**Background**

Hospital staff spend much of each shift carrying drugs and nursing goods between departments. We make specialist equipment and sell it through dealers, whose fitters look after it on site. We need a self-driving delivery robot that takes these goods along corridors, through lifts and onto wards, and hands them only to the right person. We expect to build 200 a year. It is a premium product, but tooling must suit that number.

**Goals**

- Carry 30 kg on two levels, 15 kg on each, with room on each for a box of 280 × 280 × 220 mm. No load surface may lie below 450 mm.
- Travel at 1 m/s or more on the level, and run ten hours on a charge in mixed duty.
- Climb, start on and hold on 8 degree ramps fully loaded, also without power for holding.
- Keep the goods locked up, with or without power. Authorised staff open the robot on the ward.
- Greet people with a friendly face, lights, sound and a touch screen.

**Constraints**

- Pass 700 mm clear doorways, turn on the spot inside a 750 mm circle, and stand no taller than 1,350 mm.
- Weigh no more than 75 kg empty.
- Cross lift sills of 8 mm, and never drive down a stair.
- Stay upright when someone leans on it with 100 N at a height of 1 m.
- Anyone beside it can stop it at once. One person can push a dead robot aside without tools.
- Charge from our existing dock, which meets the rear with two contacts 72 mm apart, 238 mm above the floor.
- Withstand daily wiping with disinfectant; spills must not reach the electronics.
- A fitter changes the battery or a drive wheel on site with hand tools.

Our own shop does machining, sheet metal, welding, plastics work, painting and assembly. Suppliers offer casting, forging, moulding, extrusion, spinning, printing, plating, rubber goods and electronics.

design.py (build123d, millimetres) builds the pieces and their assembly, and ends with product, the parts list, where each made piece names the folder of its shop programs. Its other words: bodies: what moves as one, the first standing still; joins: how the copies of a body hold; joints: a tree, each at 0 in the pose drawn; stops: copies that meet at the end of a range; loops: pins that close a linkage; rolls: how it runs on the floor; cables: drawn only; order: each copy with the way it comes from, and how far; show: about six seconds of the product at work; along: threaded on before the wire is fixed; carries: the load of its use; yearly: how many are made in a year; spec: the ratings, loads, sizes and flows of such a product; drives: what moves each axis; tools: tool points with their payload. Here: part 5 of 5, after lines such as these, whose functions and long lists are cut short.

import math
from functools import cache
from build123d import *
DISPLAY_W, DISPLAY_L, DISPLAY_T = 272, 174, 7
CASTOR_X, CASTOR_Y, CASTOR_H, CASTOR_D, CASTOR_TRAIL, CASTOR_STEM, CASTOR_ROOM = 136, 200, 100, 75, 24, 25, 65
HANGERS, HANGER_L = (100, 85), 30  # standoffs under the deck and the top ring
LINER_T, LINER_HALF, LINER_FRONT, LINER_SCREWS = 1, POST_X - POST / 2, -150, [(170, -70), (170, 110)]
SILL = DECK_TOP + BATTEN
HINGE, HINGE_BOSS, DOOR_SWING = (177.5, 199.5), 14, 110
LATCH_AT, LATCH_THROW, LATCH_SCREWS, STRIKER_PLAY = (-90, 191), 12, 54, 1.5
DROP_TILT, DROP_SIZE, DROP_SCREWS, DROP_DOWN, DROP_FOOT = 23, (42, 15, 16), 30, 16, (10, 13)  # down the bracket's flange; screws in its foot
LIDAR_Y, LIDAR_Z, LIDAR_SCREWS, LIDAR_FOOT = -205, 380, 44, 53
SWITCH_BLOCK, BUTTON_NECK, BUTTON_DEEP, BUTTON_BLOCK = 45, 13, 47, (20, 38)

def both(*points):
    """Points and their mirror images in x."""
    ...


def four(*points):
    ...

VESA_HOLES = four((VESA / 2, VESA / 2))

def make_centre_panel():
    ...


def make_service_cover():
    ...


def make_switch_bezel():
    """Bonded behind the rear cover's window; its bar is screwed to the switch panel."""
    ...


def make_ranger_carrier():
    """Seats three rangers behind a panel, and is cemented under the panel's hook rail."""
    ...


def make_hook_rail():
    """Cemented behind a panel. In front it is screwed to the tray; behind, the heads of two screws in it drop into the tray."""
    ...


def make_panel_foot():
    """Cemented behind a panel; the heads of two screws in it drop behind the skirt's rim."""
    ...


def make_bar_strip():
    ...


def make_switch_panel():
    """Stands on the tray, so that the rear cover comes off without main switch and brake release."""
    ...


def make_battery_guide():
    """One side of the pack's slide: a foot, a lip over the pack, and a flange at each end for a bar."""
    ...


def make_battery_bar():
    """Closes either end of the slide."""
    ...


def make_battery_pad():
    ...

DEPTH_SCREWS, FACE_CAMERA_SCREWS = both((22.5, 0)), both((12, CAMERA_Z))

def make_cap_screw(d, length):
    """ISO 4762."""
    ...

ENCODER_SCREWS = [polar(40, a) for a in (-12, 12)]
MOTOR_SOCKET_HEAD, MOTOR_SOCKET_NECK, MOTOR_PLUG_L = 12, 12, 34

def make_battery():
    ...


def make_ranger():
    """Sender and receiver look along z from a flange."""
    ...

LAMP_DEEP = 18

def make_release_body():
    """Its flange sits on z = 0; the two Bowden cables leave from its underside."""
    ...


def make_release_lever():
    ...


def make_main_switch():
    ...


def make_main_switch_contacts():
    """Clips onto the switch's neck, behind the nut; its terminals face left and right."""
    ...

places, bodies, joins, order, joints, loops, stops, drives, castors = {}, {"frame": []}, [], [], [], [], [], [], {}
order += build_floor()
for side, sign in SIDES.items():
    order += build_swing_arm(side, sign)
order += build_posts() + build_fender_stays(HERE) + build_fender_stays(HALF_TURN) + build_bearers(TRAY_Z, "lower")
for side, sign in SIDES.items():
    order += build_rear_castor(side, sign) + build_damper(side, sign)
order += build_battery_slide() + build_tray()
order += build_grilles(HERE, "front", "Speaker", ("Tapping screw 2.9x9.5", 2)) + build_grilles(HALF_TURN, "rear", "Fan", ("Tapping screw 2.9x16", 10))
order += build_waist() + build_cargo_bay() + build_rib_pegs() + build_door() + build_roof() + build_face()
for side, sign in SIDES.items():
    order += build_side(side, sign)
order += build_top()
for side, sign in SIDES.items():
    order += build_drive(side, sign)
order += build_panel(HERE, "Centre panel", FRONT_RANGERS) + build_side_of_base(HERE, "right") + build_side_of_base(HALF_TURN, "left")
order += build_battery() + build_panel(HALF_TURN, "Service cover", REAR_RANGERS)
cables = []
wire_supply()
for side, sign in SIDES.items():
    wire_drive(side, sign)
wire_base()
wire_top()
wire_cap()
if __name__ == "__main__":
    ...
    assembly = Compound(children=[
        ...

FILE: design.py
        *[at * make_bar_strip() for at in places["Bar LED strip"]],  # Bar LED strip
        places["Centre panel"][0] * make_centre_panel(),  # Centre panel-1
        *[at * make_hook_rail() for at in places["Hook rail"]],  # Hook rail
        *[at * make_ranger_carrier() for at in places["Ranger carrier"]],  # Ranger carrier
        *[at * make_cap_screw(4, 8) for at in places["Cap screw M4x8"]],  # Cap screw M4x8
        *[at * make_ranger() for at in places["Ranger"]],  # Ranger
        *[at * make_panel_foot() for at in places["Panel foot"]],  # Panel foot
        places["Battery"][0] * make_battery(),  # Battery-1
        *[at * make_battery_guide() for at in places["Battery guide"]],  # Battery guide
        *[at * make_battery_bar() for at in places["Battery bar"]],  # Battery bar
        *[at * make_battery_pad() for at in places["Battery pad"]],  # Battery pad
        places["Service cover"][0] * make_service_cover(),  # Service cover-1
        places["Switch bezel"][0] * make_switch_bezel(),  # Switch bezel-1
        places["Switch panel"][0] * make_switch_panel(),  # Switch panel-1
        places["Brake release body"][0] * make_release_body(),  # Brake release body-1
        places["Brake release lever"][0] * make_release_lever(),  # Brake release lever-1
        places["Main switch"][0] * make_main_switch(),  # Main switch-1
        places["Main switch contacts"][0] * make_main_switch_contacts(),  # Main switch contacts-1
    ])

SILVER, BLACK, DARK, OPAL = "#a6aaaf paint", "#17181a plastic", "#2b2c33 plastic", "#7fe9f5 plastic"
MADE = {  # material, finish: pieces
    ("ABS", SILVER): ["Front shell", "Right side shell", "Left side shell", "Top cap", "Fender", "Flank", "Door skin", "Ear collar", "Ear dome"],
    ("ABS", BLACK): ["Waist rim", "Hood", "Skirt", "Top ring", "Side rail", "Panel foot", "Hook rail", "Ranger carrier", "Door rib", "Brow frame", "Brow lug",
                     "Right grille", "Left grille", "Ear ring", "Waist ledge", "Kerb sleeve", "Side rib"],
    ("ABS", DARK): ["Centre panel", "Service cover"],
    ("acrylic", "#101114 plastic"): ["Visor", "Slot window"],
    ("acrylic", OPAL): ["Curved light", "Edge light", "Light bar"],
    ("ABS", "#dfe1e5 plastic"): ["Screen housing"],
    ("ABS", "#8f9399 plastic"): ["Console"],
    ("PA12", BLACK): ["Button well", "Face foot", "Right side foot", "Left side foot", "Door pull", "Contact holder", "Switch bezel", "Screen saddle"],
    ("acetal (POM)", "black plastic"): ["Door stay"],
    ("structural steel S355", "black paint"): ["Base plate"],
    ("structural steel S355", "zinc steel"): ["Post foot", "Hinge leaf", "Striker", "Right castor bracket", "Left castor bracket"],
    ("mild steel S235", "zinc steel"): ["Battery guide", "Battery bar", "Axle clamp"],
    ("aluminium 6063-T6", "black paint"): ["Post"],
    ("aluminium 6063-T6", "aluminium"): ["Bearer", "Floor batten"],
    ("aluminium 5052-H32", "aluminium"): ["Tray", "Deck", "Top frame", "Shelf", "Door pan", "Lidar stand", "Camera bracket", "Fender stay", "Switch panel", "Drop bracket"],
    ("aluminium 6061-T6", "aluminium"): ["Swing arm", "Pivot bracket", "Wheel rim", "Hub cover"],
    ("stainless steel 304", "stainless steel"): ["Liner side", "Liner front", "Liner floor", "Shelf rail", "Door frame"],
    ("steel C45", "blackened steel"): ["Axle"],
    ("steel C45", "nickel"): ["Pivot pin"],
    ("brass C360", "nickel"): ["Charging contact"],
    ("foam", "black rubber"): ["Door gasket", "Battery pad", "Waist gasket"],
    ("FR4", "green plastic"): ["Power board", "Controller board"],
}


def unit(name, material, finish, grams, *threads):
    return {"bought": name, "material": material, "finish": finish, "grams": grams, **({"threads": list(threads)} if threads else {})}


def thread(d, at, z0, z1, male=False, pitch=None):
    return {"male": male, "d": d, "pitch": pitch or {3: 0.5, 4: 0.7, 5: 0.8, 6: 1}[d], "from": (*at, z0), "to": (*at, z1)}


AXIS = (0, 0)
NECK = thread(22, AXIS, -BUTTON_NECK, -0.5, True, 1.5)
CASTOR = "light apparatus castor, swivelling, with an M12 stem, 75 x 25 polyurethane wheel, 100 high, 24 trail, 75 kg"
MOTOR = "frameless outer-rotor brushless motor 24 V 200 W, 7 N m rated at 10 A, 20 N m peak, with Hall sensors"
BRAKE = "spring-applied brake 12 N m, 24 V 24 W, hollow, with a release lever for a Bowden cable"
ENCODER = "magnetic ring encoder 12 bit, 5 V"
DAMPER = "oil damper, 170 eye to eye, 50 stroke, 0.5 N s/mm both ways"
LATCH = "gear-motor bolt latch 12 V 0.6 A, sprung wedge bolt that is driven home with 40 N, 12 throw, with a bolt-home contact and a lever for a release cable"
STOP = "emergency stop switch for a 22 mm hole, 30 mm mushroom, twist release, 2 NC contacts 3 A"
RELEASE = "quarter-turn lever that latches at both ends, for two Bowden cables of 8 travel, with a switch 24 V 3 A, 1 NC"
SWITCH = "rotary main switch 48 V 40 A, for a 22 mm hole"
BOUGHT = {
    **{name: {"bought": "ISO7380 " + name.split()[-1]} for name in places if name.startswith("Screw")},
    **{name: {"bought": "ISO4762 " + name.split()[-1]} for name in places if name.startswith("Cap screw")},
    **{name: {"bought": "TAPPING " + name.split()[-1]} for name in places if name.startswith("Tapping screw")},
    **{name: {"bought": "ISO7040 " + name.split()[-1]} for name in places if name.startswith("Lock nut")},
    **{name: {"bought": "CLINCH " + name.split()[-1]} for name in places if name.startswith("Clinch nut")},
    "Clinch standoff": {"bought": "STANDOFF M3x10"},
    "Insert": {"bought": "INSERT M4x8"},
    "Door pin": {"bought": "ISO2338 6x12"},
    "Bracket dowel": {"bought": "ISO2338 5x10"},
    "Thin nut": {"bought": "ISO4035 M6"},
    "E-clip": {"bought": "DIN6799 9"},
    "Bearing inner ring": {"bought": "BEARING 6003"},
    "Bearing outer ring": {"bought": "BEARING 6003"},
    "Cover seal": {"bought": "ORING 152x2"},

    "Door magnet": {"bought": "MAGNET 10x3"},
    "Standoff": unit("hexagon standoff M4 x 30, tapped both ends", "brass", "nickel", 7, thread(4, AXIS, 0, 12), thread(4, AXIS, HANGER_L, HANGER_L - 12)),
    "Stud standoff": unit("hexagon standoff M4 x 30, male and female", "brass", "nickel", 10, thread(4, AXIS, 0, 12), thread(4, AXIS, HANGER_L, HANGER_L + 7, True)),
    "Slot nut": unit("T-slot nut with a spring ball, for profile, slot 8, M5, steel", "mild steel", "zinc steel", 14, thread(5, AXIS, 1.2, -6.4)),
    "Flange nut": unit("flange lock nut M6, DIN 6926", "mild steel", "zinc steel", 3.5, thread(6, AXIS, 0, 8)),
    "Shoulder screw 8x12": unit("shoulder screw 8 x 12, M6, ISO 7379, 12.9", "alloy steel 12.9", "blackened steel", 12, thread(6, AXIS, -2.6, -11, True)),
    "Wave washer": unit("wave washer 17.2 x 22 x 0.3, 1.6 free, 60 N at 0.9", "spring steel", "blackened steel", 0.4),
    "Key": unit("parallel key 6 x 6 x 14, DIN 6885 A", "steel C45", "steel", 4),
    "Snap bushing": unit("nylon snap bushing for a 20 mm hole in 3 mm sheet, bore 17", "PA6", "black plastic", 1),
    "Lead grommet": unit("oblong silicone cable grommet 16.5 x 10", "silicone", "black rubber", 0.5),
    "Lead bushing": unit("nylon cable bushing 8 x 9 x 7", "PA6", "black plastic", 0.2),
    "Arm bush": unit("dry-running polymer flange bearing 12 x 14 x 12", "acetal (POM)", "grey plastic", 1),
    "Door bush": unit("dry-running polymer flange bearing 6 x 8 x 4", "acetal (POM)", "grey plastic", 0.3),
    "Stop ring": unit("polyurethane buffer sleeve 18 x 24 x 30, 90 Shore A", "rubber", "black rubber", 7),
    "Stay spacer": unit("nylon spacer 8.2 x 14 x 6", "PA6", "white plastic", 0.7),
    "Damper spacer": unit("steel spacer 6.2 x 14 x 8", "mild steel", "zinc steel", 8),
    "Damper sleeve": unit("hardened steel sleeve 6.2 x 8 x 12", "steel C45", "blackened steel", 2),
    "Stay pad": unit("nylon friction washer 8.2 x 16 x 2", "PA6", "white plastic", 0.3),
    "Stay spring": unit("crest-to-crest wave spring 8.5 x 12, 9 free, 60 N at 5", "spring steel", "stainless steel", 0.8),
    "Door tape": unit("double-sided acrylic foam tape 9 x 1.1", "foam", "grey rubber", 4),
    "Cable clip": unit("self-adhesive nylon cable clip for a bundle of 17", "PA6", "black plastic", 2),
    "Release pull": unit("lockable pull knob on a steel bracket, for a 3 mm Bowden cable with an enclosed end, with two keys", "zinc steel", "#d8b400 paint", 120),
    "Ring terminal": unit("ring terminal M6, 2.5 mm2", "copper", "tin", 2),
    "Castor head": unit(CASTOR, "zinc steel", "zinc steel", 100, thread(12, AXIS, 0, CASTOR_STEM, True, 1.75)),
    "Castor fork": unit(CASTOR, "zinc steel", "zinc steel", 194),
    "Castor wheel": unit(CASTOR, "rubber", "dark grey rubber", 87),
    "Anti-tip roller": unit("ball transfer unit, 15 mm ball, 20 high, with an M6 stud, 50 kg", "zinc steel", "zinc steel", 50, thread(6, AXIS, 0, 7.5, True)),
    "Safety edge": unit("self-adhesive safety edge switch 18 x 15, 650 long, normally closed, 24 V 1 A", "EPDM rubber", "black rubber", 130),
    "Tyre": unit("polyurethane tread band 200 x 50, bore 176, non-marking", "rubber", "dark grey rubber", 410),
    "Motor stator": unit(MOTOR, "electrical steel", "copper", 1550, *[thread(3, at, 12, 6) for at in ENCODER_SCREWS]),
    "Motor magnet ring": unit(MOTOR, "steel", "blackened steel", 720),
    "Encoder head": unit(ENCODER, "FR4", "green plastic", 5),
    "Encoder ring": unit(ENCODER, "ferrite", "black ferrite", 14),
    "Brake body": unit(BRAKE, "steel", "blackened steel", 1900),
    "Brake disc": unit(BRAKE, "friction lining on aluminium", "dark grey", 50),
    "Damper body": unit(DAMPER, "aluminium", "black paint", 130),
    "Damper rod": unit(DAMPER, "steel", "chrome", 55),
    "Motor socket": unit("keyed panel socket for a hub motor, for a 16 mm hole, 3 x 30 A and 8 signal contacts", "PA6", "black plastic", 14, thread(16, AXIS, -MOTOR_SOCKET_NECK, -0.5, True, 1)),
    "Motor plug": unit("keyed latching plug for a hub motor, 15 mm, 3 x 30 A and 8 signal contacts", "PA6", "black plastic", 14),
    "Top socket": unit("coded surface socket, 25 contacts 3 A, shielded", "PA6", "black plastic", 18),
    "Top plug": unit("coded latching plug, 25 contacts 3 A, shielded", "PA6", "grey plastic", 14),
    "Amber lamp": unit("amber LED lamp 12 V 20 mA, sealed, for a 16 mm hole", "PC", "#f0953a plastic", 6, thread(16, AXIS, -LAMP_DEEP, -0.5, True, 1)),
    "Panel nut M16": unit("panel nut M16 x 1", "brass", "nickel", 3, thread(16, AXIS, 0, 3, False, 1)),
    "Rib peg": unit("aluminium spacer 5.2 x 12 x 10", "aluminium", "aluminium", 2.5),
    "Battery": unit("lithium iron phosphate battery 25.6 V 36 Ah, 36 A, with handle, protection board, thermistor and CAN", "ABS", "blue plastic", 9400),
    "Main fuse": unit("fuse holder with 30 A 58 V bolt-in fuse", "PA6", "black plastic", 45),
    "Main switch": unit(SWITCH, "PA6", "red plastic", 15, NECK),
    "Main switch contacts": unit(SWITCH, "PA6", "grey plastic", 110),
    "Stop button": unit(STOP, "PA6", "#e2452c plastic", 23, NECK),
    "Stop button contacts": unit(STOP, "PA6", "grey plastic", 28),
    "Reset button": unit("flush push button for a 19 mm hole, momentary, 24 V 2 A, 1 NO", "PA6", "#2a5db0 plastic", 14, thread(19, AXIS, -16, -0.5, True, 1)),
    "Reset nut": unit("panel nut M19 x 1", "brass", "nickel", 3, thread(19, AXIS, 0, 3, False, 1)),
    "Brake release body": unit(RELEASE, "PA6-GF30", "black plastic", 95),
    "Brake release lever": unit(RELEASE, "PA6-GF30", "#d8b400 plastic", 18),
    "Panel nut": unit("panel nut M22 x 1.5", "PA6", "grey plastic", 3, thread(22, AXIS, 0, 5, False, 1.5)),
    "Computer": unit("passively cooled computer 12 V 15 W, with inertial unit, CAN and audio amplifier", "aluminium", "dark grey paint", 750),
    "Servo driver": unit("two-channel brushless servo driver 24 V, 2 x 15 A, 30 A peak, CAN, with enable and forward limit inputs", "aluminium", "black paint", 430),
    "Modem": unit("5G modem and Wi-Fi router 12 V 5 W", "aluminium", "dark grey paint", 220),
    "Aerial": unit("5G puck aerial, 56 mm", "ABS", "black plastic", 25),
    "Lidar": unit("360 degree lidar scanner 12 V 3 W, 40 m", "PC", "#202226 plastic", 170, *[thread(3, at, 0, 8) for at in four((LIDAR_SCREWS / 2, LIDAR_SCREWS / 2))]),
    "Depth camera": unit("stereo depth camera 90 x 25 x 25, USB 5 V 2 W", "aluminium", "dark grey paint", 72, *[thread(3, (x, 0), 0, 6) for x, _ in DEPTH_SCREWS]),
    "Face camera": unit("camera module 32 x 32, USB 5 V 1 W", "ABS", "black plastic", 20, *[thread(3, (x, 0), 0, 6) for x, _ in FACE_CAMERA_SCREWS]),
    "Ranger": unit("ultrasonic range sensor 5 V 30 mA, 40 kHz, two transducers", "ABS", "#1d1e24 plastic", 22),
    "Drop sensor": unit("infrared time-of-flight drop sensor 5 V 70 mA, 0.1 to 8 m, 100 readings a second, CAN with a settable address", "ABS", "black plastic", 9, *[thread(3, at, 0, 6) for at in both((DROP_SCREWS / 2, 0))]),
    "Dock sensor": unit("infrared beacon sensor 5 V 10 mA, left and right, for a 22 mm hole", "PC", "black plastic", 12, NECK),
    "Speaker": unit("loudspeaker 50 x 50 x 26, 8 ohm, 3 W", "zinc steel", "black paint", 70),
    "Fan": unit("axial fan 50 x 50 x 10 with finger guard, 12 V 1 W", "PBT-GF30", "black plastic", 18),
    "Display": unit("touch display 12.1 inch, 12 V 6 W, VESA 100, with a sealing strip round its back", "glass", "#eceef2 plastic", 420, *[thread(4, at, -DISPLAY_T, 5 - DISPLAY_T) for at in VESA_HOLES]),
    "Card reader": unit("RFID card reader 13.56 MHz, USB 5 V 0.5 W", "ABS", "black plastic", 18),
    "Latch body": unit(LATCH, "zinc steel", "zinc steel", 130),
    "Latch bolt": unit(LATCH, "stainless steel", "stainless steel", 20),
    "Reed switch": unit("reed switch 30 V 0.5 A, self-adhesive", "ABS", "black plastic", 4),
    "Edge LED strip": unit("LED strip 12 V 2.4 W, cyan, 500 long", "polyimide flexible board", OPAL, 12),
    "Smile LED strip": unit("side-bending LED strip 12 V 1.1 W, cyan, 230 long", "polyimide flexible board", OPAL, 5),
    "Bar LED strip": unit("LED strip 12 V 0.8 W, cyan, 160 long", "polyimide flexible board", OPAL, 4),
}
pieces = {name: {"folder": name.lower().replace(" ", "_"), "material": material, "finish": finish} for (material, finish), names in MADE.items() for name in names} | BOUGHT

product = {
    "name": "Hospital ward delivery robot",
    "yearly": 200,
    "pieces": pieces,
    "bodies": bodies,
    "joins": joins,
    "joints": joints,
    "stops": stops,
    "loops": loops,
    "drives": drives,
    "rolls": {"along": [0, -1, 0], "wheels": [["right wheel", "Tyre-1"], ["left wheel", "Tyre-2"], *[[f"{name} wheel", copy] for name, copy in castors.items()]]},
    "tools": [{"on": "Liner floor-1", "at": [0, 0, SILL + LINER_T], "payload_kg": 30}],
    "carries": [{"on": ["Liner floor-1"], "newtons": 150}, {"on": ["Shelf-1"], "newtons": 150}],
    "cables": cables,
    "order": order,
    "show": [
        {"light": True, "seconds": 0.3},
        {"move": {"roll": 600}, "seconds": 2},
        {"move": {"latch": LATCH_THROW}, "seconds": 0.4},
        {"move": {"door": DOOR_SWING}, "seconds": 1.2},
        {"move": {"door": 0}, "seconds": 1},
        {"move": {"latch": 0}, "seconds": 0.4},
        {"move": dict.fromkeys(castors, 180), "seconds": 0.6},
        {"move": {"roll": 0}, "seconds": 1.6},
    ],
    "spec": {"size": [550, 590, 1205], "grams": 68000, "volts": 25.6, "watts": 91, "run_hours": 10},
}
